I've had the pool-shop chain on the phone. They want a cordless robot for home pools up to 12 m long, one that drives over the floor and up the walls, scrubs, and filters the water as it goes. They'd sell 20,000 a year under their own name. They also run the repair counters, so every return costs them money, and they'll judge us on that. A worn scrubbing surface has to be replaceable at the counter with ordinary hand tools. An older customer should be able to empty it at the pool's edge with wet hands.

What it has to do: cross a 12 m pool in a minute and a quarter, run 8 hours on the floor per charge, never draw more than 100 W, move at least 10 cubic metres of water an hour, hold 4 litres of dirt and catch grains of 0.2 mm. It works 3 m down, IP68, in chlorinated or salt water, and dries in the sun. It must sink by itself and land the right way up. Keep it within 550 x 450 x 280 mm and 12 kg dry, because it ships in the chain's standard carton. People will haul it out full of water by one hand, so allow 200 N on whatever they grab. It has to charge from the 25.2 V, 2 A charger the chain already stocks, which has a two-pin M12 plug.

Factory cost should stay under 250 euros, boxed. We have our own moulding hall, toolroom and assembly line. Around us there are firms for sheet metal, castings, forgings, turned parts, extrusions, rubber, foam, springs, plating, circuit boards and motors, so use whoever suits.

**Design reasoning**

## What the pool asks for

Crossing 12 m in 75 s means about 10 m/min. Eight hours from a pack that fits the 25.2 V charger means six lithium cells in series (6 x 4.2 V). With four in parallel the pack holds 21.6 V x 10.4 Ah = 225 Wh, so floor cleaning may average 28 W.

Three load cases size the structure:
- 200 N upward at the handle, with the machine full of water.
- The same 200 N set down on two wheels, 100 N each.
- 0.3 bar of water on everything that must stay dry.

The hardest duty is the wall. I trim the robot to weigh about 0.8 kg under water, so something must hold up 8 N.

## Jets that climb

A jet of thrust T, tilted by an angle a out of the direction of travel, pushes the robot along with T cos a and presses it on with T sin a. With friction u the total is greatest where tan a = u. For wet tyres near 0.5 that is about 27 degrees; I take 28.

| Choice | Taken | Alternative | Why it loses |
|---|---|---|---|
| Pumps | two, jets 28 degrees up from the rear | one upright pump | at 8.7 N of thrust it only presses: 0.5 x 8.7 = 4.4 N of hold, against 7.7 + 0.5 x 4.1 = 9.7 N |
| Drive | one geared motor a side for two wheels and a roller half | a motor for each wheel and roller half | six drive motors, seals and bridges instead of two; the cost aim speaks against it |
| Wheel link | three idlers of 32 teeth | one idler | it needs 96 teeth, 196 mm across, and the axle is only 80 mm above the floor |
| Emptying | basket lifted out at the top | tray in the belly | a wet machine of over 10 kg must be turned over |
| Dry parts | one sealed box | a pod for each motor and the battery | every motor lead then needs its own wet passage |

The 8.7 N assumes 19 m3/h through two grilles with about 1,600 mm2 open each: 5.3 kg/s x 1.65 m/s. Each propeller is 62 mm across and runs at 3,000 rpm on 0.11 N m, which is 35 W. Its motor is wound for 18 V and takes 2.4 A there, or 43 W. If the water path costs 0.05 bar, 19 m3/h takes 26 W of the 70 W.

## Wheels and roller from one motor

The gearmotor gives 1.2 N m at 57 rpm. A 15-tooth pinion on the rear wheel's 36-tooth ring brings that to 24 rpm and about 2.6 N m after losses. On 160 mm wheels it makes 12 m/min. Climbing takes 8 N x 0.08 m / 2 = 0.3 N m a side. The roller, at an estimated 0.3 N m, adds 0.3 x 2.4 = 0.7 N m. So 1.0 N m is needed and 2.6 is there.

Each wheel also has a 61-tooth ring. Three idlers join front and rear; an odd number keeps both turning the same way. At the front a reversing gear drives the roller at 57 rpm. Its 89 mm fins move at 16 m/min over a floor passing at 12, so they scrub.

At the 5 N m peak the pinion tooth carries 5 / 0.036 = 139 N, about 32 MPa at its root, half of acetal's yield of some 65 MPa. At the rated 2.6 N m it is 17 MPa; an endurance run in sandy pool water must show how long the teeth last. The gears run wet, with 0.4 mm of backlash for sand.

Each wheel turns on an acetal bush over a 20 mm spigot of the side frame. 100 N at the tread's middle, 41 mm out, bends the hollow root to 4,100 / 550 = 7.5 MPa, little for glass-filled polypropylene, which breaks near 80.

## Keeping water out and air out

Battery, main board and four motors share one box behind the basket. Its 3 mm cord sits in a 2.3 mm groove, squeezed by 23%. At 3 m the water presses the lid on with about 860 N. The relief vent stays shut below 0.2 bar, so warm air may load the 14 screws with 41 N each.

Only four rotating seals meet the water. Each sits in an aluminium carrier that also leads the motor's heat out.

Two foam floats, about 0.6 litre each, take off a little over half the underwater weight. Ahead of the filter bay they reach further inward, above the ballast. Two steel bars, 0.72 kg together, lie low in the nose; without them the front axle would carry nothing under water. A 4 mm hole in the canopy's crown lets its air out.

## Basket, canopy and handle

Water enters a 114 x 22 mm slot in the belly, passes a silicone flap and leaves through 150 micron mesh. The canopy swings 112 degrees and rests on the nose; the basket lifts out by its own handle.

The carrying slot in the nose is 120 x 53 mm. With the pull square to the deck, 200 N at the slot puts 200 x 112 / 84 / 2 = 133 N on each front deck screw, under 2 MPa on its thread.

## Materials and processes

At 20,000 a year moulding pays for nearly every shape. Draft, even walls and few slides follow from that.

| Pieces | Material | Process |
|---|---|---|
| Deck, tail, side panels, grilles, wheel covers, nose inserts | ASA, for sun | moulded |
| Canopy lid and tail, visor, light strip, button cup | PC | moulded |
| Hull, filter bay, ducts, roller plugs, battery clamp | ABS | moulded |
| Roller cores | ABS | sawn tube |
| Box tub, lid, pump collars | PC-ABS | moulded, collars welded |
| Side frames, wheels, propellers | PP-GF30 | moulded |
| Gears, wheel bushes and discs, latches, roller support | acetal | moulded |
| Roller bushes | HDPE | moulded |
| Basket and its lid | PP | moulded, mesh sealed in |
| Tyres | TPU | moulded |
| Roller sleeves; drain flaps, button, cap | EPDM; silicone | pressed |
| Inlet flap; its strip; battery pad | silicone; PP; foam | die-cut |
| Floats | foam | pressed |
| Seal carriers | aluminium 6061 | forged, turned, hard-anodised |
| Roller shafts, ballast | stainless 316 | bar, sawn and machined |
| Boards | FR4 | assembled, coated |

Motors, battery, seals, sensors, connectors, pins and screws are bought.

## Leads

Motor and battery leads never leave the box. Leads outside it end in sealed M8 plugs on its lid: three pins for sensors and light, four for the button, five for the charger, so the charger's plug fits no other socket. They can be reached with the canopy open and the basket out.

## Building and repairing it

Motors go on their carriers, then into the box, which is screwed shut from below. Roller support and box are screwed to the hull, followed by side frames, filter bay, deck, running gear and tail. Basket and canopy come last.

For a new roller sleeve, the wheel cover is prised off, one screw frees the front wheel, a clip comes off the shaft, and shaft and gear pull out. The roller then drops free.

## Check against the brief

- **Size:** met, 482 x 392 x 249 mm within 550 x 450 x 280.
- **Dry mass:** met, 10.5 kg of the 12 allowed.
- **12 m in 75 s:** met at rated motor speed, 60 s, and at the pack's 21.6 V, 60 x 24 / 21.6 = 67 s, as the drives are wound for 24 V. On an almost empty pack, at 18 V, it would be 60 x 24 / 18 = 80 s, a miss unless the light load on the floor lets the motors run faster. I can't build on that, so the drives must be wound for 20 V, which gives 60 x 20 / 18 = 67 s. At their rating they then take 0.7 x 24 / 20 = 0.84 A each. The model and the next two points still have them at 24 V, and the crossing must also be timed at the end of a charge.
- **8 hours on the floor:** to be tested; it holds if the average stays below 28 W. At full speed the pumps alone draw 2 x 2 A x 21.6 V = 86 W, so on the floor the controller slows them; at 10 m3/h they need about 86 x (10/19)^3 = 13 W. That leaves 15 W for the drives, the electronics and a filling basket. The drives alone would take 2 x 0.7 A x 21.6 V = 30 W at their rating, so the average must be measured with the roller scrubbing and dirt in the basket.
- **100 W:** met with the controller's cap, missed by the hardware alone. With all motors at rating it would take 5.6 A x 21.6 V = 121 W, 86 W of it in the pumps. So the controller gives the pumps only what the rest leaves of 100 W, here 100 - 35 = 65 W. Even with both drives at their 1.5 A limit on a full pack, 2 x 1.5 A x 25.2 V = 76 W, there is room for the electronics' 4 W and slow pumps.
- **10 m3/h:** to be tested.
- **4 litres:** met, about 4.7 including the lid's dome.
- **0.2 mm grains:** to be tested. The 150 micron mesh holds them, but two 2 mm air holes in the basket's lid and the foam-taped body seams may let some past. The basket stands over the inlet's throat with a gap of 0.5 mm, which is wider than a grain and lies where the dirt comes in. So a band of foam tape runs round the throat, and the basket squeezes it by a third; the test must show that it still seals after many emptyings. The holes must stay open or the robot won't sink: wet mesh would hold the air back, and a valve could jam shut on dirt. Even at the full 0.05 bar they pass only 6.3 mm2 x 3.2 m/s = 0.07 m3/h of the 19, and the test must count the grains in it.
- **Walls:** to be tested first. With floats of 0.5 litre each, 9.7 N of hold would stand against 10 N of weight, and inlet suction would have to supply the rest. I can't count on that suction, so the floats have 0.6 litre each, which brings the weight to about 8 N. Pumps wound for 24 V would lose a tenth of their speed at the pack's 21.6 V and leave 9.7 x 0.9^2 = 7.9 N, so they are wound to reach 3,000 rpm on an almost empty pack, 6 x 3 V = 18 V, and the controller holds them at that speed on a fuller one. If the drives took their full rating, the 100 W cap would leave a hold of 9.7 x (65/86)^(2/3) = 8.0 N, which has no margin. Wound for 20 V the drives would take 6 W more and leave 9.7 x (59/86)^(2/3) = 7.5 N, which is too little. On a wall they need only 1.0 of their 2.6 N m, which should leave the pumps more, but the climb must be tested with the cap on. Sand in the basket adds weight too: the spare 9.7 - 8 = 1.7 N carries less than 0.3 kg of it, so the chain must be asked how much the robot has to climb with.
- **Sinking upright:** missed. About 0.7 litre of air may stay in small pockets at first, leaving 0.8 - 0.7 = 0.1 kg to sink it, which is too little to rely on. Where that air stays has to be worked out with the robot in a tank, and each pocket needs a vent at its top. Then the landing is to be tested.
- **3 m, IP68, chlorine, salt and sun:** to be tested.
- **200 N lift:** to be pull-tested. Only the front deck screws are worked out above, not the handle bar, the frames' shelves or the joints from frame to hull. Those have to be worked out too, also for a pull along the deck, as the robot hangs tail down from one hand. People will grab the canopy's brow as well, so its hinges and latches need the same sums and test.
- **Charger:** to be tried with the chain's own. The 25.2 V and the two-pin M12 socket agree with it, though the blocking diode behind it leaves the pack a little short of full. The socket's coding and polarity have yet to be matched to the chain's plug.
- **Emptying with wet hands:** to be tested with users.
- **Scrubber change:** to be tried at the counter. The clip lies 25 mm deep in a 4.5 mm gap between roller and support, so it needs a thin hook as well as a screwdriver, and the new sleeve must stretch by 16% over the roller's glued end flange.
- **250 euros:** not costed, and that must be done, carton included, before release. Two drive motors, one box and moulded parts serve it.

The price of the single box is battery service. The drive shafts pass through the side frames, so wheels, pinions, rollers, tail, deck and frames must come off before the box lifts out. That is a workshop job, and worn packs will bring robots back to the counters, so it stays open: either the box gets a battery hatch that can be reached without all this, or the chain agrees to do the job. It hasn't been asked yet.

The model that follows doesn't have the vents for the air pockets or the drives wound for 20 V, and I won't release it until it does. The pumps' 100 W cap, their limit of 3,000 rpm on a fuller pack and their slower speed on the floor belong to the controller's program, and no robot ships without them.

design.py (build123d, millimetres) builds the pieces and their assembly, and ends with product, the parts list, where each made piece names the folder of its shop programs. Its other words: bodies: what moves as one, the first standing still; joins: how the copies of a body hold; joints: a tree, each at 0 in the pose drawn; stops: copies that meet at the end of a range; couples: gears, screws, belts and cables; rolls: how it runs on the floor; cables: drawn only; order: each copy with the way it comes from, and how far; show: about six seconds of the product at work; along: threaded on before the wire is fixed; bends: pressed aside as the other moves; limbs: a latch, tab or flap that bends as part of its piece; yearly: how many are made in a year; spec: the ratings, loads, sizes and flows of such a product; drives: what moves each axis. Part 1 of 3:

FILE: design.py
"""Cordless pool cleaning robot. +y is forward, +x the robot's right, z up from the floor."""
import math
from functools import cache

from build123d import *


# ---------------------------------------------------------------- running gear
WHEEL_R = 80
AXLE_Y = 157
AXLE_Z = WHEEL_R
TREAD_IN, TREAD_OUT = 157, 193
TREAD_RIBS = 30
HALF_WIDTH = 196
ARCH_R = WHEEL_R + 3.5
BODY_X = 153.5
BELLY_Z = 11
ROLLER_Y, ROLLER_Z, ROLLER_R = 201, 43, 44.5      # with tyres and sleeves stretched on, the floor bends each fin by 1.8

# ---------------------------------------------------------------- bodywork
WALL = 3
SEAM, RIM_GAP = 0.4, 0.1      # the canopy's rim lies on the deck
NOSE_Z = 86
CANOPY_SEAM_Y, CANOPY_SEAM_Z, CANOPY_SEAM_LEAN = -74, 150, 7
PUMP_TILT = 28
OUTLET_X, OUTLET_Y, OUTLET_Z = 87.5, -212, 142

# Deck, tail to nose: y, half width, heights over DECK_X and at the shoulder
DECK_X = (0, 22, 50, 76, 98, 122, 148)
DECK_ROWS = (
    (-236, 185, 143, 145, 162, 177, 178, 162, 150, 142, 141),
    (-212, 186, 145, 147, 163, 178, 179, 163, 155, 152, 152),
    (-190, 187, 146, 148, 163, 177, 178, 166, 164, 168, 169),
    (-157, 189, 147, 149, 162, 173, 174, 170, 168, 173, 175),
    (-122, 190, 148, 149, 157, 166, 168, 167, 166, 168, 168),
    (-80, 189, 148, 149, 152, 156, 157, 158, 157, 157, 156),
    (-30, 176, 146, 146, 146, 147, 148, 148, 148, 148, 147),
    (25, 168, 142, 142, 142, 142, 143, 143, 144, 144, 143),
    (70, 167, 139, 139, 139, 139, 139, 141, 143, 144, 143),
    (100, 182, 137, 137, 137, 137, 137, 143, 153, 157, 155),
    (125, 192, 136, 136, 136, 135, 135, 147, 165, 168, 167),
    (157, 193, 135, 135, 135, 133, 134, 150, 171, 173, 172),
    (190, 191, 133, 133, 133, 132, 134, 149, 164, 166, 164),
    (213, 188, 129, 129, 129, 129, 131, 139, 149, 150, 147),
    (229, 186, 118, 118, 118, 118, 118, 120, 124, 124, 122),
    (234, 185, 97, 97, 97, 97, 97, 97, 97, 97, 96),
    (236, 184, 66, 66, 66, 66, 66, 66, 66, 66, 65))
BELT_LINE = ((-157, 144), (-80, 145), (-30, 139), (30, 135), (157, 135))      # lower edge of the deck between the wheels: y, z
TAIL_TIP_Z = 143

# Canopy, tail to nose: arches from the centre line down to below the deck
CANOPY_NET = (
    ((0, -180, 120), (4, -180, 120), (8, -180, 120), (11, -175, 119), (22, -156, 116), (48, -152, 108), (88, -156, 90)),
    ((0, -169, 150), (4, -169, 150), (8, -169, 150), (11, -164, 149), (22, -143, 146), (56, -138, 135), (106, -140, 105)),
    ((0, -148, 186), (8, -148, 186), (15, -148, 186), (18, -143, 184), (35, -128, 176), (78, -126, 158), (118, -120, 112)),
    ((0, -124, 212), (14, -124, 212), (29, -124, 211), (33, -121, 208), (58, -116, 196), (98, -110, 168), (122, -99, 115)),
    ((0, -101, 227), (28, -101, 227), (56, -101, 226), (61, -100, 223), (82, -95, 205), (105, -89, 170), (123, -77, 115)),
    ((0, -78, 238), (35, -78, 238), (69, -78, 235), (74, -78, 231), (92, -72, 205), (108, -64, 172), (124, -51, 115)),
    ((0, -28, 251), (38, -28, 249), (73, -28, 244), (78, -28, 239), (98, -26, 212), (114, -23, 176), (127, -15, 115)),
    ((0, 28, 251), (36, 28, 249), (69, 27, 244), (76, 26, 238), (96, 24, 211), (111, 20, 174), (124, 14, 115)),
    ((0, 82, 239), (31, 81, 238), (59, 77, 232), (70, 73, 226), (89, 65, 204), (103, 54, 171), (118, 37, 115)),
    ((0, 126, 218), (25, 124, 217), (50, 116, 213), (64, 108, 207), (82, 94, 193), (98, 73, 164), (116, 51, 110)),
    ((0, 153, 188), (24, 151, 188), (48, 141, 186), (65, 127, 182), (82, 107, 173), (98, 84, 150), (117, 61, 99)),
    ((0, 151, 161), (24, 149, 161), (49, 140, 159), (68, 126, 155), (85, 108, 148), (101, 88, 130), (121, 69, 87)),
    ((0, 170, 141), (27, 168, 141), (56, 157, 139), (77, 140, 136), (94, 118, 130), (109, 96, 113), (128, 77, 75)),
    ((0, 192, 117), (32, 189, 117), (65, 176, 115), (89, 156, 112), (106, 130, 106), (120, 105, 93), (137, 85, 63)))

# Tail: a round lower wall with a sunk panel, then the lip, the sunk eyes and the crest of the wave, over TAIL_X
TAIL_AXIS_Y, TAIL_AXIS_Z, TAIL_R = -165, 82, 71
TAIL_X = (0, 28, 57, 85, 105, 116, 123, 129, 135, 143, 153, 166, 180, 198)
TAIL_LIP = (129, 127, 121, 115, 112, 112, 114, 116, 121, 129, 137, 144, 146, 146)
TAIL_CREST = (141, 146, 164, 178, 171, 163, 160, 158, 156, 154, 153, 153, 155, 155)
TAIL_POCKET = (0.5, 0.9, 1, 1, 1, 1, 1, 1, 1, 1, 0.9, 0.2, 0, 0)
POCKET_DEPTH, PANEL_DEPTH = 5, 2.5

# Side panel: x over SIDE_Y, at each height z
SIDE_Y = (-130, -95, -70, -55, -42, -30, 0, 40, 80, 125)
SIDE_ROWS = (
    (0, 185, 185, 184, 182, 171, 166, 163, 162, 162, 162),
    (35, 188, 188, 187, 186, 177, 170, 166, 163, 162, 162),
    (75, 189, 189, 188, 187, 180, 172, 168, 164, 162, 162),
    (98, 189, 189, 188, 185, 176, 171, 168, 165, 163, 163),
    (115, 189, 189, 187, 175, 165, 163, 165, 165, 164, 164),
    (130, 190, 189, 183, 170, 167, 166, 168, 167, 169, 172),
    (139, 190, 189, 186, 182, 179, 176, 171, 167, 172, 178),
    (152, 190, 189, 186, 182, 179, 176, 171, 167, 172, 178))

HANDLE_X, HANDLE_Y0, HANDLE_Y1, HANDLE_Z = 60, 158, 211, 112
HINGE_X, HINGE_Y, HINGE_Z, HINGE_R = 30, 167, 128, 5      # lid hinge and the radius of its lugs
HINGE_PIN, LUG_W, EAR_W, EAR_PITCH = (4, 16), 3.3, 4.2, 9.4
BULKHEAD_Y = 155      # it shuts the lid off from the carrying slot
LID_SWING = 112      # the brow then lies on the nose
SCOOP, SCOOP_AT, SCOOP_Z = (12.4, 40), (122, -10), 139      # finger scoops under the lid's rim
NOSE_EYE_X, NOSE_EYE_Z, NOSE_EYE_Y = 104, 111, 216
SIDE_EYE_Y, SIDE_EYE_Z, SIDE_EYE_X = -22, 82, 168
CHEEK_Y, CHEEK_R = 235, 62
STRIP_X, STRIP_Z, STRIP_H = 73, 183, 6
BUTTON_Y, BUTTON_TILT = -108, 33
BUTTON_BOARD_R, BUTTON_BOARD_FLAT, BUTTON_BOARD_Z = 16.7, 15.3, -12.8
CUP_Z, CUP_FLOOR = -31.5, 2.5      # 10.7 between board and gland, for a plug of 7.3 and its wires
LIGHT_LEAD = (45, 137)
AIR_VENT_D, AIR_VENT_Y = 4, 5      # in the canopy's crown; it lets the air out as the robot sinks
CANOPY_SCREWS = ((90, -94), (-90, -94), (0, -152))
LATCH_X, LATCH_Y, LATCH_Z, LATCH_PEG = 97, -58.5, 156, -6.5
PORT_Z, PORT_Y, PORT_R, CAP_TAB_Z = 90.5, -225, 23.5, 122
FLAP_X, FLAP_W, FLAP_Z0, FLAP_Z1, FLAP_T = 106, 40, 24, 54, 2
TAIL_SCREWS = ((140, -206, 140), (121, -207, 34))      # head seats
SLAT_PITCH, SLAT_LEAN = 13, 9
COVER_STAR = ((-11.5, -54), (4.5, -68), (7, -26))      # one arm of the ornament on a wheel cover
COVER_INLAY = ((-8.5, -29), (-2.5, -35), (0, -14))      # and of the smaller one sunk in it

# Lines on the tail, in x and z: the steps that carry the slats on across the sunk eyes, the diamond round a screw, and three borders
EYE_STEPS = (((40, 144.5), (48, 149.5), (56.5, 148)), ((32, 139), (46, 136), (60, 133), (65.5, 125.5)), ((52, 152.5), (58.5, 156)), ((118, 151.5), (134.5, 148.5)), ((148, 146), (159, 144)),
             ((118.5, 137), (131, 134.5), (137, 131), (143, 130.5)), ((104.5, 119), (112, 124.5), (129.5, 121.5)))
EYE_DIAMOND = ((129.5, 142.5), (136, 147), (140, 147.8), (144.5, 146), (151.5, 139))
EYE_BROWS = (((-66, 163), (-52, 154.5), (-33, 143.5), (-18, 139.5), (0, 138.5), (18, 139.5), (33, 143.5), (52, 154.5), (66, 163)), ((108, 163), (122, 156), (135, 152.5), (148, 150), (165, 147)))
PANEL_BORDER = ((28, 116), (57, 111), (82, 106), (102, 102), (115, 97), (123, 87), (127, 71), (129, 58), (131, 45))
ARCH_BORDER = ((180, 142.5), (157.5, 129), (154.8, 126), (154, 121), (154, 108))

# ---------------------------------------------------------------- chassis and gears
PLATE = 3
FRAME_X = 131
SHELF_Z = 132
DECK_SCREW_X, DECK_SCREW_YS, DRIVER_LANE = 141, (-184, -100, 100, 184), 10
FRAME_SCREW_YS, FRAME_PEG_YS, FRAME_PEG_D, FRAME_SCREW_Z = (-165, 120), (-70, 10), 5.6, 17.4      # the pegs lie behind the side panel
PANEL_POSTS, PANEL_POST_X, POST_FLOOR = ((-32, 34), (32, 34), (-32, 117), (32, 117)), 152, 2.4
HULL_Y0, HULL_Y1, HULL_TOP, HULL_WALL, HULL_LEAN = -171.5, 152, 124, 3.5, 1.35
SENSOR_LEAD, LEAD_D, LEAD_HOLE, NOSE_LEAD_Z = (-70, 122), 3, 10.5, 120      # a plug passes the hole; a slit grommet then closes it
TAPE, TAPE_GAP, FRONT_TAPE_Z = 1.5, 1, 113.5
SEAT_Z = 17      # the box and the basket stand here
MODULE, BACKLASH, GEAR_W, IDLER_W, PINION_W = 2, 0.4, 8, 7, 7.4
RING_TEETH, HUB_TEETH, IDLER_TEETH, PINION_TEETH = 61, 36, 32, 15
LOW_GEAR_X, HIGH_GEAR_X = 138, 147      # the small gears end 1.6 short of the wheel gear's web, which floats 0.3 and rocks 0.6
DRIVE_PIN, DRIVE_PIN_X = (3, 18), LOW_GEAR_X - 0.5
HUB_MESH = MODULE * (HUB_TEETH + PINION_TEETH) / 2
IDLER_YS = (-MODULE * IDLER_TEETH, 0, MODULE * IDLER_TEETH)
DRIVE_Y, DRIVE_Z = -AXLE_Y + 0.6 * HUB_MESH, AXLE_Z - 0.8 * HUB_MESH
_reach = math.hypot(ROLLER_Y - AXLE_Y, ROLLER_Z - AXLE_Z)
_turn = math.atan2(ROLLER_Z - AXLE_Z, ROLLER_Y - AXLE_Y) + math.acos((HUB_MESH ** 2 + _reach ** 2 - (MODULE * PINION_TEETH) ** 2) / (2 * HUB_MESH * _reach))
REVERSER_Y, REVERSER_Z = AXLE_Y + HUB_MESH * math.cos(_turn), AXLE_Z + HUB_MESH * math.sin(_turn)
SPIGOT_D, SPIGOT_X, BUSH_D, BUSH_X = 20, 178, 25, 141
REVERSER_HEAD_X = LOW_GEAR_X + PINION_W - 2
RIM_R, COVER_R, COVER_X = 73.2, 73, 189.6
TYRE_STRETCH, SLEEVE_STRETCH = 0.8, 1.2      # on the radius
TYRE_KEYS, KEY_W, KEY_Z, KEY_L, KEY_RAMP = 10, 4, 5, 11, 20      # the keys drive the tyre, and their inner ends keep it against the flange
TYRE_PARTING, HOOK_Z = 4.5, TREAD_IN - 1.1 - COVER_X
GEAR_SCREW_R, HOOK_U, HOOK_V = 23.5, 26, 36
ROLLER_X0, ROLLER_X1, ROLLER_FINS = 8, 129.5, 12
PLUG_T = 2.5
CORE_L = ROLLER_X1 - ROLLER_X0 - 2 * PLUG_T
ROLLER_SHAFT_X, ROLLER_SHAFT_L, THRUST_WEB = 1.1, 144, 1.6
PIVOT_D, PIVOT_L, CLIP_GROOVE = 7.8, 6, (6, 0.75)      # the shaft's turned end; its groove is for an E-clip DIN 6799 size 6
CORE_D, CORE_WALL, JOURNAL_D, HEX_AF = 54, 2.5, 14, 7.938
SUPPORT_YS, SUPPORT_Z = (122, 138), 80
BALLAST_X, BALLAST_Y, BALLAST_Z, BALLAST_PITCH = 70, 133, 25, 60
BALLAST = (112, 25.4, 15.875)      # under water the robot weighs 0.8 kg: 0.37 on the front axle, 0.42 on the rear
FLOAT_Y, FLOAT_Z, FLOAT, FLOAT_PEGS = 31, 73, (162, 92, 33), (-50, 50)
FLOAT_NOSE, FLOAT_NOSE_U = (64, 54, 54), 83      # ahead of the filter bay the floats reach further in, above the ballast
BAY_INSIDE, BAY_OUTSIDE, BAY_TOP = ((92.7, -63.2, 5), (92.7, 46, 12), (43.5, 114.7, 12)), ((95.7, -65.6, 7), (95.7, 47, 15), (45, 117.7, 15)), 130
BAY_FEET = [(s * x, y) for s in (1, -1) for x, y in ((99.5, -55), (70, 89.5))]

# ---------------------------------------------------------------- sealed box
BOX_X, BOX_Y0, BOX_Y1, BOX_RIM, BOX_TOP = 116, -202, -78, 70, 139
BOX_Y = (BOX_Y0 + BOX_Y1) / 2
BOX_FLANGE, CORD_D, GROOVE_DEPTH = 11, 3, 2.3
BOX_SCREWS = [(x, y) for y in (BOX_Y0 - 7, BOX_Y1 + 7) for x in (-108, -54, 0, 54, 108)] + [(s * (BOX_X + 7), y) for s in (1, -1) for y in (-170, -92)]
BOX_FEET = [(s * 80, y) for s in (1, -1) for y in (-160, -93)]
HOOD_X = 49.5
FRONT_ROW, REAR_ROW, PLUG_TOP = -89, -107, 33      # two staggered rows leave 13 for a finger between the plugs
SIDE_SOCKET_X, NOSE_SOCKET_X = 22, 50
LIGHT_SOCKET, BUTTON_SOCKET, CHARGE_SOCKET, PROBE, VENT = (64, REAR_ROW), (36, REAR_ROW), (-36, REAR_ROW), (6, -103), (-84, -96)
SIGNAL_SOCKETS = [*((s * x, FRONT_ROW) for x in (NOSE_SOCKET_X, SIDE_SOCKET_X) for s in (1, -1)), LIGHT_SOCKET]
SOCKETS = [*SIGNAL_SOCKETS, BUTTON_SOCKET, CHARGE_SOCKET]
LID_T, TUB_T, LID_BOSS, DESICCANT = 3.5, 4.5, 10, (-100, -164)      # the flanges; their screws go in from below, clear of the ducts
BATTERY, BATTERY_Z = (80, 114, 72), 32      # 6 x 4 cells 18650
CLAMP_FEET, CLAMP_FOOT_Z = [(s * 51.5, y) for s in (1, -1) for y in (-172, -94)], 45
BOARD, BOARD_Z, BOARD_HOLES = (84, 108, 1.6), 115.5, [(x, y) for x in (-36, 36) for y in (-48, 27)]
WING_X, WING_Y = 66, 13      # the board's wings carry the motor and battery plugs on their underside
DRIVE_PLUG, PUMP_PLUG, BATTERY_PLUG = (51.5, 28), (49, 45), (60.5, 20.5)
HARNESS_PLUG, CHARGE_PLUG = (28, -34), (-12, 45)      # on top, for the leads from the box's lid
MOTOR_D, MOTOR_PCD, SHAFT_D, SHAFT_FLAT = 37, 31, 8, 3
DRIVE_MOTOR_L, PUMP_MOTOR_L = 68, 60
COLLAR_R, COLLAR_L, EAR = 23.8, 9, 20
CARRIER_W, CARRIER_T, CARRIER_R, CARRIER_DRAFT, CARRIER_CHAMFER, NOSE_D, NOSE_L = 48, 3.5, 4, 3, 0.5, 23.8, 8.5
SEAL_D, SEAL_Z, SEAL_LEAD, MOTOR_PILOT_D, MOTOR_SCREW_HOLE = 19, 1.5, (1, 20), 12.1, 3.3
DRIVE_FACE_X, PUMP_FACE = 124.5, 73      # the pump motor's face lies this far inside its outlet
PROPELLER_R, PROPELLER_Z, PROPELLER_H, BLADES, PROPELLER_PITCH = 31, 21, 15, 4, 55
DUCT_R, DUCT_Z0, DUCT_Z1 = 32, 19, 68.4
PUMP_SHAFT_L = PROPELLER_Z + 8
BOX_PEGS = ((81, BOX_Y0 - 7), (-81, BOX_Y1 + 7))
BATTERY_PAD, CLAMP_Z = (70, 90, 3), BATTERY_Z + BATTERY[2] + 2

BASKET = ((90, -64, 7), (90, 45, 10), (42, 112, 10), (-42, 112, 10), (-90, 45, 10), (-90, -64, 7))
BASKET_TOP, BASKET_WALL, BASKET_DRAFT, BASKET_DOME = 194, 2.4, 1.2, 18
INLET_Y, INLET, CHIMNEY_Z = 45, (114, 22), 50
INLET_TAPE_Z, INLET_TAPE_SEAT = 28.5, -1.7      # foam tape on a step round the throat's top
INLET_SCREWS = ((-40, 22), (40, 22))
INLET_FLAP, FLAP_STRIP, FLAP_SPIGOT = (124, 47, 1.5), (100, 11, 2), (6, 1.2)      # the strip seats on the spigots and squeezes the flap by a fifth
INLET_FLAP_Y = INLET_SCREWS[0][1] - 7 + INLET_FLAP[1] / 2
CATCH_X, CATCH_Y, CATCH_Z = BASKET[0][0] + 0.3, 12, BASKET_TOP - 14      # the inside of the lid's latches, and the ledge of the basket's lugs
CATCH, CATCH_W, CATCH_ARM_W = 1.7, 14, 26
GRIP_W, GRIP_H, GRIP_DEPTH = 94, 20.5, 14      # the opening of the lid's handle

# ---------------------------------------------------------------- thread-forming screws 3.5, in bosses
BOSS_D, PILOT_D, CLEAR_D, PILOT_L = 7.5, 2.8, 4, 11

X, Y, Z = Vector(1, 0, 0), Vector(0, 1, 0), Vector(0, 0, 1)
SIDES = (1, -1)
PUMP_WAY = Vector(0, -math.cos(math.radians(PUMP_TILT)), math.sin(math.radians(PUMP_TILT)))
PLAN, FLANK, FACE = Plane.XY, Plane.YZ, Plane.XZ      # outlines in (x, y) along z, in (y, z) along x, in (x, z) along -y


# ---------------------------------------------------------------- features
def join(*solids):
    add(list(solids), clean=False)


def cut(*solids):
    add(list(solids), mode=Mode.SUBTRACT, clean=False)


def keep(solid):
    add(solid, mode=Mode.INTERSECT, clean=False)


def fused(*solids):
    return solids[0].fuse(*solids[1:])


def paired(*solids):
    """Each solid and its mirror image on the left side."""
    return [*solids, *(s.mirror(Plane.YZ) for s in solids)]


def slope(degrees):
    return math.tan(math.radians(degrees))


def polar(r, degrees):
    return r * math.cos(math.radians(degrees)), r * math.sin(math.radians(degrees))


def rect(w, h, r=0, at=(0, 0)):
    return [(at[0] + i * w / 2, at[1] + j * h / 2, r) for i, j in ((1, -1), (1, 1), (-1, 1), (-1, -1))]


def symmetric(half):
    return [*half, *((-p[0], *p[1:]) for p in half[::-1] if p[0])]


def corners(points):
    """Each corner (u, v, radius) with the directions into it and out of it."""
    p = [Vector(q[0], q[1]) for q in points]
    return [(p[k], q[2] if len(q) > 2 else 0, (p[k] - p[k - 1]).normalized(), (p[(k + 1) % len(p)] - p[k]).normalized()) for k, q in enumerate(points)]


def inset(points, by):
    """The same outline, smaller by so much all round."""
    hand = math.copysign(1, sum(a[0] * b[1] - a[1] * b[0] for a, b in zip(points, [*points[1:], points[0]])))
    moved = [(p + Z.cross(a + b) * (hand * by / (1 + a.dot(b))), r and max(r - hand * by * math.copysign(1, a.cross(b).Z), 0.3)) for p, r, a, b in corners(points)]
    return [(p.X, p.Y, r) for p, r in moved]


def outline(points):
    """A closed wire through corners, rounded where a radius is given."""
    ends, edges = [], []
    for p, r, a, b in corners(points):
        half = math.acos(max(-1, min(1, a.dot(b)))) / 2
        ends.append((p - a * r * math.tan(half), p + (b - a).normalized() * r * (1 / math.cos(half) - 1) if r else None, p + b * r * math.tan(half)))
    for (start, middle, end), following in zip(ends, [*ends[1:], ends[0]]):
        edges += [Edge.make_three_point_arc(start, middle, end)] if middle else []
        edges.append(Edge.make_line(end, following[0]))
    return Wire(edges)


def prism(points, plane, root, tip, draft=0):
    """An outline drawn from root to tip along the plane's normal; it narrows toward the tip by its draft."""
    base = plane.offset(root) * outline(points)
    if not draft:
        return Solid.extrude(Face(base), plane.z_dir * (tip - root))
    return Solid.make_loft([base, plane.offset(tip) * outline(inset(points, abs(tip - root) * slope(draft)))], ruled=True)


def block(x0, x1, y0, y1, z0, z1):
    return Solid.make_box(x1 - x0, y1 - y0, z1 - z0, Plane((x0, y0, z0)))


def post(at, way, d, length, draft=0):
    """A round post or hole of diameter d at its foot; a negative draft widens it."""
    plane = Plane(at, z_dir=way)
    return Solid.make_cone(d / 2, d / 2 - length * slope(draft), length, plane) if draft else Solid.make_cylinder(d / 2, length, plane)


def boss(seat, way, length, d=BOSS_D):
    """A screw boss from its seat to its root."""
    return post(seat, way, d, length, -0.7)


def pilot(at, way, depth=PILOT_L):
    """A pilot hole; past the screw's reach it goes on with draft, to core the boss."""
    hole = post(at, way, PILOT_D, min(depth, PILOT_L))
    return fused(hole, post(Vector(at) + way * PILOT_L, way, PILOT_D, depth - PILOT_L, 0.8)) if depth > PILOT_L + 1 else hole


def taper_pilot(at, way, depth, d=PILOT_D):
    """A pilot hole with draft, of the pilot's size half way down."""
    return post(at, way, d + depth * slope(0.6), depth, 0.6)


def turned(profile, plane=PLAN):
    """A profile (radius, height, corner radius) turned about the plane's normal."""
    return plane * Solid.revolve(Face(FACE * outline(profile)), 360, Axis.Z)


def around(count, solid, start=0):
    return [solid.rotate(Axis.Z, start + 360 * k / count) for k in range(count)]


def beyond(at, way, reach=700):
    """Everything on one side of a plane."""
    return prism(rect(2 * reach, 2 * reach), Plane(at, x_dir=X if abs(Vector(way).X) < 0.5 else Y, z_dir=way), 0, reach)


def gear_face(teeth):
    """Involute teeth, 20 degrees, each thinned by half the backlash; one tooth points along x."""
    pitch = MODULE * teeth / 2
    base, tip, root = pitch * math.cos(math.radians(20)), pitch + MODULE, pitch - 1.25 * MODULE
    involute = lambda r: math.tan(math.acos(base / r)) - math.acos(base / r)
    half = lambda r: math.degrees((math.pi * MODULE - BACKLASH) / 4 / pitch + involute(pitch) - involute(max(r, base)))
    start, edges = max(base, root), []
    for k in range(teeth):
        point = lambda r, side, step=0: Vector(*polar(r, 360 * (k + step) / teeth + side * half(r)))
        flank = (start, (start + tip) / 2, tip)
        edges += [Edge.make_line(point(root, -1), point(start, -1))] if start > root else []
        edges += [Edge.make_three_point_arc(*(point(r, -1) for r in flank)), Edge.make_line(point(tip, -1), point(tip, 1)), Edge.make_three_point_arc(*(point(r, 1) for r in flank[::-1]))]
        edges += [Edge.make_line(point(start, 1), point(root, 1))] if start > root else []
        edges.append(Edge.make_line(point(root, 1), point(root, -1, 1)))
    return Face(Wire(edges))


# ---------------------------------------------------------------- flowing surfaces
def blend(points, steps=4):
    """Points along the smooth curve that a control polygon steers."""
    past = lambda a, b: tuple(2 * u - v for u, v in zip(a, b))
    p = [past(points[0], points[1]), *points, past(points[-1], points[-2])]
    spans = [(k, i / steps) for k in range(len(points) - 1) for i in range(steps)] + [(len(points) - 2, 1)]
    shares = lambda t: ((1 - t) ** 3, 3 * t ** 3 - 6 * t * t + 4, 3 * t * (1 + t - t * t) + 1, t ** 3)
    return [tuple(sum(w * q[i] for w, q in zip(shares(t), p[k:])) / 6 for i in range(3)) for k, t in spans]


def both_sides(rows):
    return [[(-x, y, z) for x, y, z in row[:0:-1]] + list(row) for row in rows]


def deck_net():
    rows = []
    for y, half, *z in DECK_ROWS:
        xs = [*DECK_X[:-1], min(DECK_X[-1], half - 26), half - 13, half - 1]
        rows.append([*((x, y, h) for x, h in zip(xs, z)), (half + 1, y, z[-1] - 18), (half + 3, y, z[-1] - 50)])
    return both_sides(rows)


def tail_face_y(z, depth=0):
    """The sloping face of the tail, square to the pump axes."""
    return OUTLET_Y + (z - OUTLET_Z) * slope(PUMP_TILT) + (depth - POCKET_DEPTH) / math.cos(math.radians(PUMP_TILT))


def tail_net():
    rear, rows = TAIL_AXIS_Y - TAIL_R, []
    panel_xs = lambda edge: (*TAIL_X[:4], edge - 16, edge - 7, edge - 2, edge + 2, edge + 7, *TAIL_X[9:])
    sunk = lambda k, share: PANEL_DEPTH * share * (k < 7)
    for degrees, edge, share in ((1, 133, 0), (18, 133, 0), (36, 133, 0), (54, 133, 0), (72, 131, 0.7), (90, 129, 1)):
        down, back = polar(TAIL_R + 1.2 * (degrees > 1), degrees)
        rows.append([(x, max(rear, TAIL_AXIS_Y - back) + sunk(k, share), TAIL_AXIS_Z - down) for k, x in enumerate(panel_xs(edge))])
    brow = lambda x, z: max(rear, tail_face_y(z) - 7 * max(0, 1 - x / OUTLET_X))
    for drop, edge, share in ((15, 125, 1), (10, 118, 1), (6, 118, 0)):
        zs = [min(lip - drop, 121 - 1.2 * drop) if k > 4 else lip - drop for k, lip in enumerate(TAIL_LIP)]
        rows.append([(x, brow(x, z) + sunk(k, share), z) for k, (x, z) in enumerate(zip(panel_xs(edge), zs))])
    rows.append([(x, brow(x, lip), lip) for x, lip in zip(TAIL_X, TAIL_LIP)])
    for share in (0.1, 0.3, 0.7, 0.9):
        zs = [lip + share * (crest - lip) for lip, crest in zip(TAIL_LIP, TAIL_CREST)]
        rows.append([(x, tail_face_y(z, POCKET_DEPTH * deep), z) for x, z, deep in zip(TAIL_X, zs, TAIL_POCKET)])
    for more in (0, 5, 22):
        rows.append([(x, tail_face_y(crest + more, 0.5), crest + more) for x, crest in zip(TAIL_X, TAIL_CREST)])
    return both_sides(rows)


def side_net():
    return [[(x, y, z) for x, y in zip(xs, SIDE_Y)] for z, *xs in SIDE_ROWS]


SKINS = {"deck": (deck_net, Z), "canopy": (lambda: both_sides(CANOPY_NET), Z), "tail": (tail_net, -Y), "side": (side_net, X)}


@cache
def skin(name, depth=0):
    """The surface that lies depth under the outside of a body panel."""
    net, out = [[Vector(p) for p in row] for row in SKINS[name][0]()], SKINS[name][1]
    rows, columns = len(net), len(net[0])
    normal = lambda i, j: (net[min(i + 1, rows - 1)][j] - net[max(i - 1, 0)][j]).cross(net[i][min(j + 1, columns - 1)] - net[i][max(j - 1, 0)]).normalized()
    inward = depth * math.copysign(1, normal(rows // 2, columns // 2).dot(out))
    sunk = [blend([tuple(p - normal(i, j) * inward) for j, p in enumerate(row)]) for i, row in enumerate(net)]
    return Face.make_surface_from_array_of_points([blend(column) for column in zip(*sunk)], tol=0.05, min_deg=3, max_deg=3)


@cache
def under(name, depth=0):
    """All that lies behind that surface."""
    return Solid.extrude(skin(name, depth), SKINS[name][1] * -420)


@cache
def panel(name, outer=0, inner=WALL):
    """The untrimmed wall between two depths."""
    a, b = skin(name, outer), skin(name, inner)
    return Solid(Shell([a, b, *(Face.make_surface_from_curves(e, f) for e, f in zip(a.edges(), b.edges()))]))


@cache
def meet(name, depth, x, y, z):
    """Where the line through a point, along the panel's draw, meets that surface."""
    return skin(name, depth).find_intersection_points(Axis(Vector(x, y, z) - SKINS[name][1] * 500, SKINS[name][1]))[0][0]


def deck_z(x, y, depth=0):
    return meet("deck", depth, abs(x), y, 0).Z


# ---------------------------------------------------------------- places
def across(side, x, y, z, turn=0):
    """On a cross axis: the piece's z points outward and its y up."""
    return Location(Plane((side * x, y, z), x_dir=(0, side, 0), z_dir=(side, 0, 0))) * Rot(0, 0, turn)


def outlet(side, inside=0):
    """On a pump's axis, so far inside its outlet: z points with the jet."""
    return Plane(Vector(side * OUTLET_X, OUTLET_Y, OUTLET_Z) - PUMP_WAY * inside, x_dir=X, z_dir=PUMP_WAY)


def pump_window(plane, r, up, down, front=40, back=0):
    """A round opening across a pump's axis, stretched so that it can be drawn along y."""
    rim = [(r, -r - down, r - 0.01), (r, r + up, r - 0.01), (-r, r + up, r - 0.01), (-r, -r - down, r - 0.01)]
    return Solid.extrude(Pos(Y * back) * Face(plane * outline(rim)), -Y * (front + back))


@cache
def button_plane():
    return Plane((0, BUTTON_Y, round(meet("canopy", 0, 0, BUTTON_Y, 0).Z, 1)), x_dir=X, z_dir=(0, -slope(BUTTON_TILT), 1))


def facing(at, way):
    return Location(Plane(at, z_dir=way))


# ================================================================ bodywork
def deck_trims():
    """What is taken from under the deck: the wheel openings, the belt line and the nose's lower edge."""
    inner = BODY_X + 1.5
    arches = [post((inner, y, AXLE_Z), X, 2 * ARCH_R, 80) for y in (AXLE_Y, -AXLE_Y)]
    belt = prism([(-270, 0), (-270, TAIL_TIP_Z), *BELT_LINE, (AXLE_Y, 0)], FLANK, inner, 235)
    front = prism([(BODY_X - 6, 0), (BODY_X + 1.6, 138, 12), (235, 160), (235, 0)], FACE, -270, -AXLE_Y + 1)
    return [*paired(fused(*arches, belt, front)), block(-260, 260, 200, 280, 0, NOSE_Z)]


def deck_rear():
    return beyond((0, tail_face_y(OUTLET_Z), OUTLET_Z), PUMP_WAY)


def handle_slot(by=0):
    return prism(inset(rect(2 * HANDLE_X, HANDLE_Y1 - HANDLE_Y0, 7, (0, (HANDLE_Y0 + HANDLE_Y1) / 2)), by), PLAN, HANDLE_Z, 150, -1)


def filter_opening():
    return prism(symmetric([(70, -116, 8), (76, -67, 3), (92, -67, 4), (92, 46, 10), (43, 114.5, 10)]), PLAN, 125, 185)


def nose_eye(by=0):
    """Outline of a sensor recess in the nose, about its middle."""
    return inset([(22.5, -11, 10), (22.5, 11, 7), (-22.5, 11, 7), (-22.5, -11, 10)], by)


def nose_windows():
    return [Pos(s * NOSE_EYE_X, 0, NOSE_EYE_Z) * prism(nose_eye(), FACE, -NOSE_EYE_Y + 4, -290, -1) for s in SIDES]


def hinge_ear(x, wide, z0, z1, draft):
    """Room for an ear or lug of the hinge, which thickens from z1 toward z0."""
    return prism(rect(wide, 60, 0, (x, HINGE_Y)), PLAN, z1, z0, -draft)


def deck_ears():
    """A fork for one of the lid's lugs."""
    return [hinge_ear(HINGE_X + s * EAR_PITCH / 2, EAR_W, HANDLE_Z - 1, HINGE_Z + 6, 2.5) for s in SIDES]


def ear_slots(by=0):
    """The bore of each ear is open upward over its inner half and downward over its outer half, so that it needs no side core."""
    wide, high = HINGE_PIN[0] - 0.06 + 2 * by, HINGE_Z + 6 * by
    upward = prism(rect(EAR_PITCH, wide, 0, (HINGE_X, HINGE_Y)), PLAN, HINGE_Z, HINGE_Z + 7, -3)
    return [upward, *(prism(rect(8 - 2 * (high - HINGE_Z) * slope(3), wide, 0, (HINGE_X + s * (EAR_PITCH / 2 + 4), HINGE_Y)), PLAN, high, HANDLE_Z - 1, -3) for s in SIDES)]


def scoops(by=0):
    return paired(prism(inset(rect(*SCOOP, 5, SCOOP_AT), by), PLAN, 156, SCOOP_Z + by, 1))


def hinge_bore(d, length):
    return post((HINGE_X - length / 2, HINGE_Y, HINGE_Z), X, d, length)


def canopy_seat(x, y):
    return round(deck_z(x, y) + 2.5)


def make_deck():
    slot = rect(2 * HANDLE_X + 5, HANDLE_Y1 - HANDLE_Y0 + 5, 9.5, (0, (HANDLE_Y0 + HANDLE_Y1) / 2))
    bosses = [(s * DECK_SCREW_X, y) for s in SIDES for y in DECK_SCREW_YS]
    with BuildPart() as underside:
        join(prism(slot, PLAN, HANDLE_Z, 150, -0.7), prism(rect(2 * FRAME_X - 2, 1.8, 0, (0, HANDLE_Y0 - 1.62)), PLAN, HANDLE_Z, 170, -0.6))
        join(*(boss((x, y, SHELF_Z), Z, 45, 9 if y > 0 else BOSS_D) for x, y in bosses), *scoops(-2.2))      # the front bosses carry the robot by its nose
        keep(under("deck", WALL / 2))
    with BuildPart() as deck:
        join(panel("deck"))
        cut(*deck_trims(), deck_rear())
        seats = [post((x, y, canopy_seat(x, y)), -Z, 12, 12, -1) - under("deck", WALL / 2) for x, y in CANOPY_SCREWS]
        join(underside.part, *seats, *(post((s * LATCH_X, LATCH_Y, LATCH_Z), -Z, 8, 12, 0.7) for s in SIDES),
             *(post((s * LATCH_X, LATCH_Y + LATCH_PEG, LATCH_Z + 1.5), -Z, 2.4, 4.5) for s in SIDES))
        cut(handle_slot(), *scoops(), filter_opening(), *nose_windows(), post((*LIGHT_LEAD, 125), Z, LEAD_HOLE, 20),
            *(pilot((x, y, SHELF_Z), Z, deck_z(x, y, WALL) - SHELF_Z - 0.8) for x, y in bosses),
            *(fused(post((x, y, canopy_seat(x, y) - PLATE), -Z, 7.5, 20, -1), post((x, y, 130), Z, CLEAR_D, 50)) for x, y in CANOPY_SCREWS),
            *(post((s * LATCH_X, LATCH_Y, LATCH_Z), -Z, PILOT_D, 9.5) for s in SIDES),
            *(prism(rect(LEAD_D + 1.4, 15, 0, (s * NOSE_EYE_X, HANDLE_Y0)), PLAN, HANDLE_Z - 1, NOSE_LEAD_Z + 2, 2) for s in SIDES))
        # Two hinge forks in the carrying slot, cut back below for the lid's rim
        ear = [(HANDLE_Y0 - 1, HANDLE_Z), (HINGE_Y - 4, HANDLE_Z), (HINGE_Y + HINGE_R + 0.1, HINGE_Z - 2), (HINGE_Y + HINGE_R, HINGE_Z + HINGE_R, HINGE_R - 0.1), (HANDLE_Y0 - 1, HINGE_Z + HINGE_R)]
        lip = [(HANDLE_Y0 - 2, HANDLE_Z), (HANDLE_Y0 + 4, HANDLE_Z), (HANDLE_Y0 + 3.9, HANDLE_Z + 2.5), (HANDLE_Y0 - 2, HANDLE_Z + 3.6)]
        join(*paired(*(prism(ear, FLANK, 0, HANDLE_X) & room for room in deck_ears())), prism(lip, FLANK, -2 * HANDLE_X, 2 * HANDLE_X) & handle_slot(-0.8))
        cut(*paired(hinge_bore(HINGE_PIN[0] - 0.06, 20), *ear_slots()))
    return deck.part


def canopy_seam(way, gap=SEAM / 2):
    """Everything ahead of the canopy's seam (way 1), or behind it (way -1), and half of the gap."""
    ahead = Vector(0, 1, slope(CANOPY_SEAM_LEAN)).normalized() * way
    return beyond(Vector(0, CANOPY_SEAM_Y, CANOPY_SEAM_Z) - ahead * gap, ahead)


def visor_shape(by=0, root=200):
    """The finger recess under the brow."""
    lens = symmetric([(0, 157, 260), (60, 161, 70), (88, 172, 2.9), (88, 178, 2.9)])
    return prism(inset(lens, by - (root - 170) * slope(0.6)), FACE, -root, -55, 0.6)


def strip_shape(by=0, root=200):
    return prism(inset(rect(2 * STRIP_X, STRIP_H, 2.7, (0, STRIP_Z)), by - (root - 150) * slope(0.6)), FACE, -root, -90, 0.6)


def latch_windows(reach=0):
    return paired(block(LATCH_X - 3, LATCH_X + 3, -53 - reach, -48, 172, 176))


def make_canopy_lid(tight=0):
    low, over_deck = HINGE_Z - HINGE_R, HINGE_Z + 8.5
    lug = prism([(HINGE_Y - HINGE_R, low, HINGE_R - 0.1), (HINGE_Y + HINGE_R, low, HINGE_R - 0.1), (HINGE_Y + HINGE_R + 0.5, 160), (BULKHEAD_Y, 160), (BULKHEAD_Y, over_deck),
                 (HINGE_Y - HINGE_R - 0.5, over_deck, 2)], FLANK, 0, HANDLE_X)
    lug &= hinge_ear(HINGE_X, LUG_W, 160, low - 1, 0.5)
    with BuildPart() as underside:      # bulkhead, hinge lugs and latch tabs
        join(prism(rect(2 * HANDLE_X + 10, 1.6, 0, (0, BULKHEAD_Y)), PLAN, HINGE_Z, 157, -0.6) - under("deck", -RIM_GAP))
        join(*paired(lug, prism(rect(24, 1.8, 0, (LATCH_X + 7.5, -50.5)), PLAN, 168, 215, -0.5)))
        keep(under("canopy", WALL / 2))
    with BuildPart() as lid:
        join(panel("canopy"))
        cut(canopy_seam(-1))
        cut(under("deck", -RIM_GAP))
        join(underside.part, *paired(lug - beyond((0, 0, over_deck - 1.5), Z)))
        cut(visor_shape(tight), strip_shape(tight), *latch_windows(), *paired(hinge_bore(HINGE_PIN[0] + 0.25, 8)))
        cut(post(meet("canopy", 0, 0, AIR_VENT_Y, 0) + Z, -Z, AIR_VENT_D, WALL + 2))
    return lid.part


def make_canopy_tail():
    b = button_plane()
    with BuildPart() as underside:
        join(turned([(0, -6.8), (23.2, -6.8), (32, 2), (0, 2)], b))
        join(*(boss((x, y, canopy_seat(x, y)), Z, 50) for x, y in CANOPY_SCREWS))
        keep(under("canopy", WALL / 2))
    with BuildPart() as tail:
        join(panel("canopy"))
        cut(canopy_seam(1))
        cut(under("deck", -RIM_GAP))
        join(underside.part)
        cut(turned([(0, -7.6), (18.2, -7.6), (15.6, -4), (16.7, -4), (29, 4), (0, 4)], b),
            *(pilot((x, y, canopy_seat(x, y)), Z, min(meet("canopy", WALL, abs(x), y, 0).Z - canopy_seat(x, y) - 3, 30)) for x, y in CANOPY_SCREWS))
    return tail.part


def visor_scoop(more=0):
    return turned([(0, 150), (105 + more, 150), (88 + more, 182), (0, 182)], Plane((0, 46, 0)))


def make_visor():
    with BuildPart() as visor:
        join(visor_shape(0.05))
        cut(visor_scoop(-2.3), visor_shape(1.9, 205) - visor_scoop(), beyond((0, 78, 0), -Y))
        keep(under("canopy", 0.8))
    return visor.part


def make_light_strip():
    with BuildPart() as strip:
        join(strip_shape(0.05))
        keep(panel("canopy", -0.15, WALL + 0.4))
    return strip.part


def make_led_strip():
    with BuildPart() as strip:
        join(block(-60, 60, 100, 170, STRIP_Z - 2.2, STRIP_Z + 2.2))
        keep(panel("canopy", WALL + 0.45, WALL + 3))
    return strip.part


def nose_rim():
    """All that lies behind the nose's surface at a sensor recess."""
    return prism([(-30, -30), (17.6, -30), (17.6, -14), (13.5, 1, 25), (3.6, 13), (3.6, 30), (-30, 30)], FLANK, -50, 50)


def make_nose_insert():
    """About the middle of its floor; its rim follows the nose."""
    with BuildPart() as insert:
        join(prism(nose_eye(-0.02), FACE, 0, -22, -1))
        join(prism(nose_eye(-0.02), FACE, 0, 2, 1), post((0, -2, 0), -Y, 20, 5, 1))
        cut(prism(nose_eye(2), FACE, 0, -23, -1), post((0, 0, 0), -Y, 16.06, 9, -0.7))
        keep(nose_rim())
    return insert.part


def make_nose_sensor():
    with BuildPart() as sensor:
        join(turned([(0, -13), (8, -13), (8, 0), (9, 0), (9, 1.5, 0.6), (6.5, 1.5), (6.5, 1), (0, 1)]))
    return sensor.part


def make_side_sensor():
    with BuildPart() as sensor:
        join(prism(rect(20, 17, 1.5), PLAN, -10, 0))
    return sensor.part


def side_window(by=0):
    """The sensor's seat, and the bevel round its face."""
    edge = inset(rect(20.06, 17.06, 1.5, (SIDE_EYE_Y, SIDE_EYE_Z)), by)
    return fused(prism(edge, FLANK, SIDE_EYE_X - 6, 190, -0.7), prism(edge, FLANK, SIDE_EYE_X - 2, 190, -12))


def make_side_panel_right():
    edge = [(-AXLE_Y, BELLY_Z), (AXLE_Y, BELLY_Z), *((y, z - SEAM) for y, z in BELT_LINE[::-1])]
    shape = prism(edge, FLANK, 140, 200).cut(*(post((130, y, AXLE_Z), X, 2 * ARCH_R, 80) for y in (AXLE_Y, -AXLE_Y)))
    inside = lambda y, z: meet("side", WALL, 0, y, z).X
    retainer = HIGH_GEAR_X + GEAR_W + 1
    with BuildPart() as underside:
        join(prism(rect(208, 1.6, 0, (0, BELLY_Z + 1.5)), FLANK, BODY_X + SEAM, 195, -0.6))
        join(*(boss((PANEL_POST_X, y, z), X, 40) for y, z in PANEL_POSTS), *(boss((retainer, y, AXLE_Z), X, 40, 10) for y in IDLER_YS))
        join(prism(rect(25, 21.4, 3, (SIDE_EYE_Y - 0.5, SIDE_EYE_Z)), FLANK, SIDE_EYE_X - 6, 190, -1))
        keep(under("side", WALL / 2))
    with BuildPart() as side:
        join(panel("side"), underside.part, panel("side", -0.8, 1) & post((195, -AXLE_Y, AXLE_Z), -X, 2 * ARCH_R + 1.6, 20, -15))      # a lip runs round the rear wheel
        keep(shape)
        cut(side_window(), *(pilot((PANEL_POST_X, y, z), X, inside(y, z) - PANEL_POST_X - 0.5) for y, z in PANEL_POSTS),
            *(post((retainer, y, AXLE_Z), X, 6.4, inside(y, AXLE_Z) - retainer - 0.6, 0.6) for y in IDLER_YS))
    return side.part


def make_side_panel_left():
    return make_side_panel_right().mirror(Plane.YZ)


def tail_drum(depth, x0=-200, x1=200):
    """The round lower wall of the tail, so far in."""
    return post((x0, TAIL_AXIS_Y, TAIL_AXIS_Z), X, 2 * (TAIL_R - depth), x1 - x0)


def flap_outline(x, by=0):
    return inset(rect(FLAP_W, FLAP_Z1 - FLAP_Z0, 7, (x, (FLAP_Z0 + FLAP_Z1) / 2)), by)


def tail_crest(gap=TAPE_GAP):
    """The tail's upper edge, from the middle outward, so far under the deck."""
    xs = (0, 12, 24, 36, 48, 60, 70, 79, 88, 97, 106, 118, 132, 148, 164, 174, 180)
    ys = [meet("tail", WALL / 2 if x < DECK_SCREW_X else 0, x, 0, deck_z(x, OUTLET_Y, WALL)).Y for x in xs]
    return [(x, deck_z(x, round(y), WALL) - gap) for x, y in zip(xs, ys)]


def crest_curve(gap=TAPE_GAP):
    crest = tail_crest(gap)
    return Edge.make_spline([Vector(-x, z) for x, z in crest[:0:-1]] + [Vector(p) for p in crest])


def tail_shape():
    """The tail seen from behind."""
    flank = [tail_crest()[-1], (181.5, TAIL_TIP_Z + 1), (157, 129.5), (154.4, 126.5), (BODY_X, 121), (BODY_X, 0)]
    line = [*flank, *((-x, z) for x, z in flank[::-1])]
    wire = Wire([crest_curve(), *(Edge.make_line(a, b) for a, b in zip(line, line[1:]))])
    return Solid.extrude(FACE.offset(-HULL_Y0 + TAPE_GAP) * Face(wire), -Y * 80)


def port_shape(by, root, tip, draft):
    """The round recess of the charging port with the slot for the cap's tab."""
    return fused(post((0, root, PORT_Z), Y * math.copysign(1, tip - root), 2 * (PORT_R - by), abs(tip - root), draft),
                 prism(inset(rect(22, CAP_TAB_Z - PORT_Z, 5, (0, (CAP_TAB_Z + PORT_Z) / 2)), by), FACE, -root, -tip, draft))


def grille_seat(side):
    """The recess for a grille's flange, and the opening behind it."""
    return pump_window(outlet(side, 1.5), 29.3, 1.5, 0), pump_window(outlet(side, 1.5), 26.9, 0, 1.6, 1, 8)


def tail_groove(line, left, right, depth, smooth=False):
    """A V along a line on the tail; its flanks run out so far to the left and to the right of the line."""
    p, sections = [Vector(q) for q in line], []
    for k, at in enumerate(p):
        aside = Z.cross(p[min(k + 1, len(p) - 1)] - p[max(k - 1, 0)]).normalized()
        middle, *edges = (meet("tail", 0, q.X, 0, q.Y) for q in (at, at + aside * left, at - aside * right))
        foot = middle + Y * depth
        sections.append([foot, *(foot + (edge - foot) * 2 for edge in edges)])
    if not smooth:
        return Solid.make_loft([Wire.make_polygon(section) for section in sections], ruled=True)
    rails = [Edge.make_spline(list(points)) for points in zip(*sections)]
    return Solid(Shell([*(Face.make_surface_from_curves(rails[k - 1], rails[k]) for k in range(3)), *(Face(Wire.make_polygon(sections[k])) for k in (0, -1))])).fix()


def tail_lines():
    steps = [*(tail_groove(line, 0.7, 3, 1.2) for line in EYE_STEPS), tail_groove(EYE_DIAMOND, 0.6, 1.4, 1.2)]
    middle, outer = (tail_groove(line, 0.8, 1.6, 1, True) for line in EYE_BROWS)
    return [middle, *paired(*steps, outer, tail_groove(PANEL_BORDER, 2, 3, 0.9, True), tail_groove(ARCH_BORDER, 1, 3.5, 1.5))]


def tail_wells():
    return paired(*(fused(post(at, -Y, d, 25, -1), post(Vector(at) + Y * 5, -Y, CLEAR_D, 6)) for at, d in zip(TAIL_SCREWS, (10, 7.6))))


def flap_openings():
    """Two drain slots and two plug holes behind each flap."""
    slots = [prism(rect(10, 15, 2, (FLAP_X + u, 36)), FACE, 200, 235) for u in (-11, 2)]
    return paired(*slots, *(post((FLAP_X + u, -212, FLAP_Z1 - 5), -Y, 3.2, 25) for u in (-10, 10)))


def flap_recesses():
    return paired(prism(flap_outline(FLAP_X, -0.4), FACE, 200, 240, -0.7) - tail_drum(FLAP_T))


def make_tail():
    with BuildPart() as inside:
        join(port_shape(-2.5, PORT_Y + WALL, -240, -1), *paired(*(post(Vector(at) + Y * 2.6, -Y, d, 22, -1) for at, d in zip(TAIL_SCREWS, (14, 11.6)))))
        join(*paired(prism(flap_outline(FLAP_X, -2), FACE, 196, 240, -0.7) - tail_drum(FLAP_T + 2.4), pump_window(outlet(1, 4.2), DUCT_R + 1.2, 2, 0, 12)))
        join(*paired(prism(rect(1.6, 30, 0, (FRAME_X - 1.3, 142)), FACE, 199, 220, -0.5)))      # above the tape, a lip laps over each side frame
        keep(under("tail", WALL / 2))
    with BuildPart() as tail:
        join(panel("tail"), inside.part)
        keep(tail_shape())
        cut(port_shape(0, PORT_Y, -245, -2), *(fused(*grille_seat(s)) for s in SIDES), *flap_recesses())
        cut(post((0, PORT_Y - 6, PORT_Z), -Y, 2 * PORT_R - 0.6, 5, -35), *tail_lines())
        cut(*tail_wells(), *flap_openings(), post((0, PORT_Y + 5, PORT_Z), -Y, 12.3, 6), post((0, PORT_Y + 5, CAP_TAB_Z - 6), -Y, 4.2, 6))
    return tail.part


def make_grille():
    with BuildPart() as grille:
        join(turned([(25.2, -4.5), (26.7, -4.5), (26.8, -1.5), (29.1, -1.5), (29, 1.3, 0.6), (25.8, 1.3, 0.6), (25.2, -1.5)]))
        slats = [prism(rect(56, 2.9, 0, (0, k * SLAT_PITCH)), PLAN, -4.5, 1, 2) for k in (-1, 0, 1)]
        join(*(s & post((0, 0, -5), Z, 52.6, 7) for s in slats))
    return grille.part

def make_drain_flap():
    """About the middle of its width; the two plugs are pulled through the tail."""
    z = FLAP_Z1 - 5
    back = TAIL_AXIS_Y - math.sqrt((TAIL_R - FLAP_T - 2.4) ** 2 - (TAIL_AXIS_Z - z + 2.3) ** 2)
    with BuildPart() as flap:
        join(prism(flap_outline(0), FACE, 200, 240))
        keep(tail_drum(0) - tail_drum(FLAP_T))
        for u in (-10, 10):
            join(turned([(0, -5), (1.6, -5), (1.6, 0), (2.3, 0), (1, 4), (0, 4)], Plane((u, back, z), z_dir=Y)))
    return flap.part


def make_charging_cap():
    front = PORT_Y - 7.5
    with BuildPart() as cap:
        join(turned([(0, 0), (20.5, 0), (20.5, 7.5, 1.5), (0, 7.5)], Plane((0, PORT_Y, PORT_Z), z_dir=-Y)), prism(rect(19, CAP_TAB_Z - PORT_Z - 3, 4, (0, (CAP_TAB_Z + PORT_Z) / 2)), FACE, -front - 3, -front))
        cut(prism([(front - 1, PORT_Z - 10), (front, PORT_Z - 10), (front + 3, PORT_Z - 22), (front - 1, PORT_Z - 22)], FLANK, -25, 25))
        join(prism([(front + 1, PORT_Z - 10), (front - 4.5, PORT_Z - 10, 1.5), (front - 4.5, PORT_Z + 11, 4), (front + 1, PORT_Z + 11)], FLANK, -3, 3)
             & prism(rect(4.4, 12, 1.5, (0, front + 1.4)), PLAN, PORT_Z - 11, PORT_Z + 12))
        # Sealing socket and tether plug
        cut(post((0, PORT_Y, PORT_Z), -Y, 16.2, 5.2), turned([(11.3, -1), (17.5, -1), (17.5, 2.5), (11.3, 4)], Plane((0, PORT_Y, PORT_Z), z_dir=-Y)))
        join(turned([(0, -5), (3.5, -5), (3.5, 0), (2.1, 0), (2.1, WALL), (3, WALL), (1.2, WALL + 4), (0, WALL + 4)], Plane((0, PORT_Y, CAP_TAB_Z - 6), z_dir=Y)))
    return cap.part


def make_charging_socket():
    with BuildPart() as socket:
        join(turned([(0, -11), (6, -11), (6, 0), (8.5, 0), (8.5, 4.5), (8, 5), (5.5, 5), (5.5, -2), (0, -2)]))
        join(*(post((u, 0, -2), Z, 2, 5) for u in (-2.5, 2.5)))
    return socket.part


def make_button():
    """A silicone key: its flange seals the cup, and its skirt holds the board down. A ring stands on the board and bears the water's pressure, so that only a finger moves the middle."""
    with BuildPart() as button:
        join(turned([(0, -2.4), (15.2, -2.6, 1), (15.2, -7.2), (16.6, -7.2), (17, -6.8), (20.5, -6.8), (20.5, -8.3), (16.9, -8.3), (16.9, -11.4), (15.7, -11.4), (15.7, -8), (13.4, -8),
                     (13.2, -5), (8.7, -5), (8.5, -11.2), (5.5, -11.2), (5.3, -5), (2.5, -5), (2, -9), (0, -9)]))
    return button.part


def make_button_cup():
    floor = CUP_Z + CUP_FLOOR
    with BuildPart() as cup:
        join(turned([(0, CUP_Z), (19.2, CUP_Z, 2), (19.6, -10.4), (23, -10.4), (23.1, -6.8), (21, -6.8), (20.9, -8), (17.2, -8), (16.9, floor, 1), (0, floor)]))
        join(*around(4, prism(rect(3.5, 1.7, 0, (16.2, 0)), PLAN, floor - 0.5, BUTTON_BOARD_Z, 0.6), 45), *paired(prism(rect(2.1, 2.1, 0, (4, BUTTON_BOARD_FLAT + 1)), PLAN, floor - 0.5, -11.6, 0.6)))
        cut(post((0, 0, CUP_Z), Z, 12.3, CUP_FLOOR))
    return cup.part


def make_button_board():
    with BuildPart() as board:
        with BuildSketch():
            Circle(BUTTON_BOARD_R)
            with Locations((0, BUTTON_BOARD_FLAT + 5)):
                Rectangle(40, 10, mode=Mode.SUBTRACT)
        extrude(amount=1.6)
    return board.part


def latch_holes(reach):
    return [post((0, y, 1.6), -Z, d, 1.6 + reach) for y, d in ((0, CLEAR_D), (LATCH_PEG, 2.7))]


def make_latch():
    """A leaf on a foot; its barb, ramped both ways, springs into the window of the lid's tab."""
    with BuildPart() as latch:
        join(*paired(prism([(-9.5, 0), (6.5, 0, 1), (6.5, 21), (4.9, 21), (4.9, 1.6, 1), (-9.5, 1.6)], FLANK, 0, 4.5, 0.6)))
        join(prism([(6, 15.2), (8.4, 17.1), (8.4, 17.6), (6, 20.9)], FLANK, -2.4, 2.4))
        cut(*latch_holes(1))
    return latch.part


# ================================================================ chassis
def throat(by=0, z0=BELLY_Z, z1=32):
    return prism(inset(rect(*INLET, 5, (0, INLET_Y)), by + (z0 - BELLY_Z) * slope(1)), PLAN, z0, z1, 1)


def hull_front(z, by=0):
    """The front wall at a height, so far in from its outside."""
    return HULL_Y1 - by + (z - BELLY_Z) * slope(HULL_LEAN)


def hull_profile(by=0):
    """Floor and front wall, so far in from their outside."""
    return [(HULL_Y0, BELLY_Z + by), (hull_front(BELLY_Z + by, by), BELLY_Z + by, 8 - by), (hull_front(HULL_TOP, by), HULL_TOP)]


def support_seat():
    """The flat inside the front wall for the roller support's upper screw."""
    return hull_front(SUPPORT_Z - 5, HULL_WALL)


def support_hole(reach=0):
    return post((0, support_seat(), SUPPORT_Z), Y, CLEAR_D, HULL_WALL + 1 + reach)


def frame_pilots(reach=0):
    return [post((FRAME_X - PILOT_L, y, FRAME_SCREW_Z), X, PILOT_D, PILOT_L + PLATE + reach) for y in FRAME_SCREW_YS + FRAME_PEG_YS]


def tunnel(by):
    """The hump in the floor that takes the roller support's foot."""
    return prism(rect(17 + 2 * by, 38 + by, 0, (0, 132 - by / 2)), PLAN, BELLY_Z + by, SEAT_Z + by, 1)


def cable_notches():
    return [prism(rect(LEAD_D + 0.4, 20, 0, (s * NOSE_EYE_X, HULL_Y1)), PLAN, NOSE_LEAD_Z - 2, HULL_TOP + 1, -3) for s in SIDES]


def pad_cores(by=0):
    return paired(*(prism(rect(11 + 2 * by, 6 + 2 * by, 1.5, (FRAME_X - 7.5, y)), PLAN, BELLY_Z, BELLY_Z + 2 + by, 15) for y in FRAME_SCREW_YS + FRAME_PEG_YS))
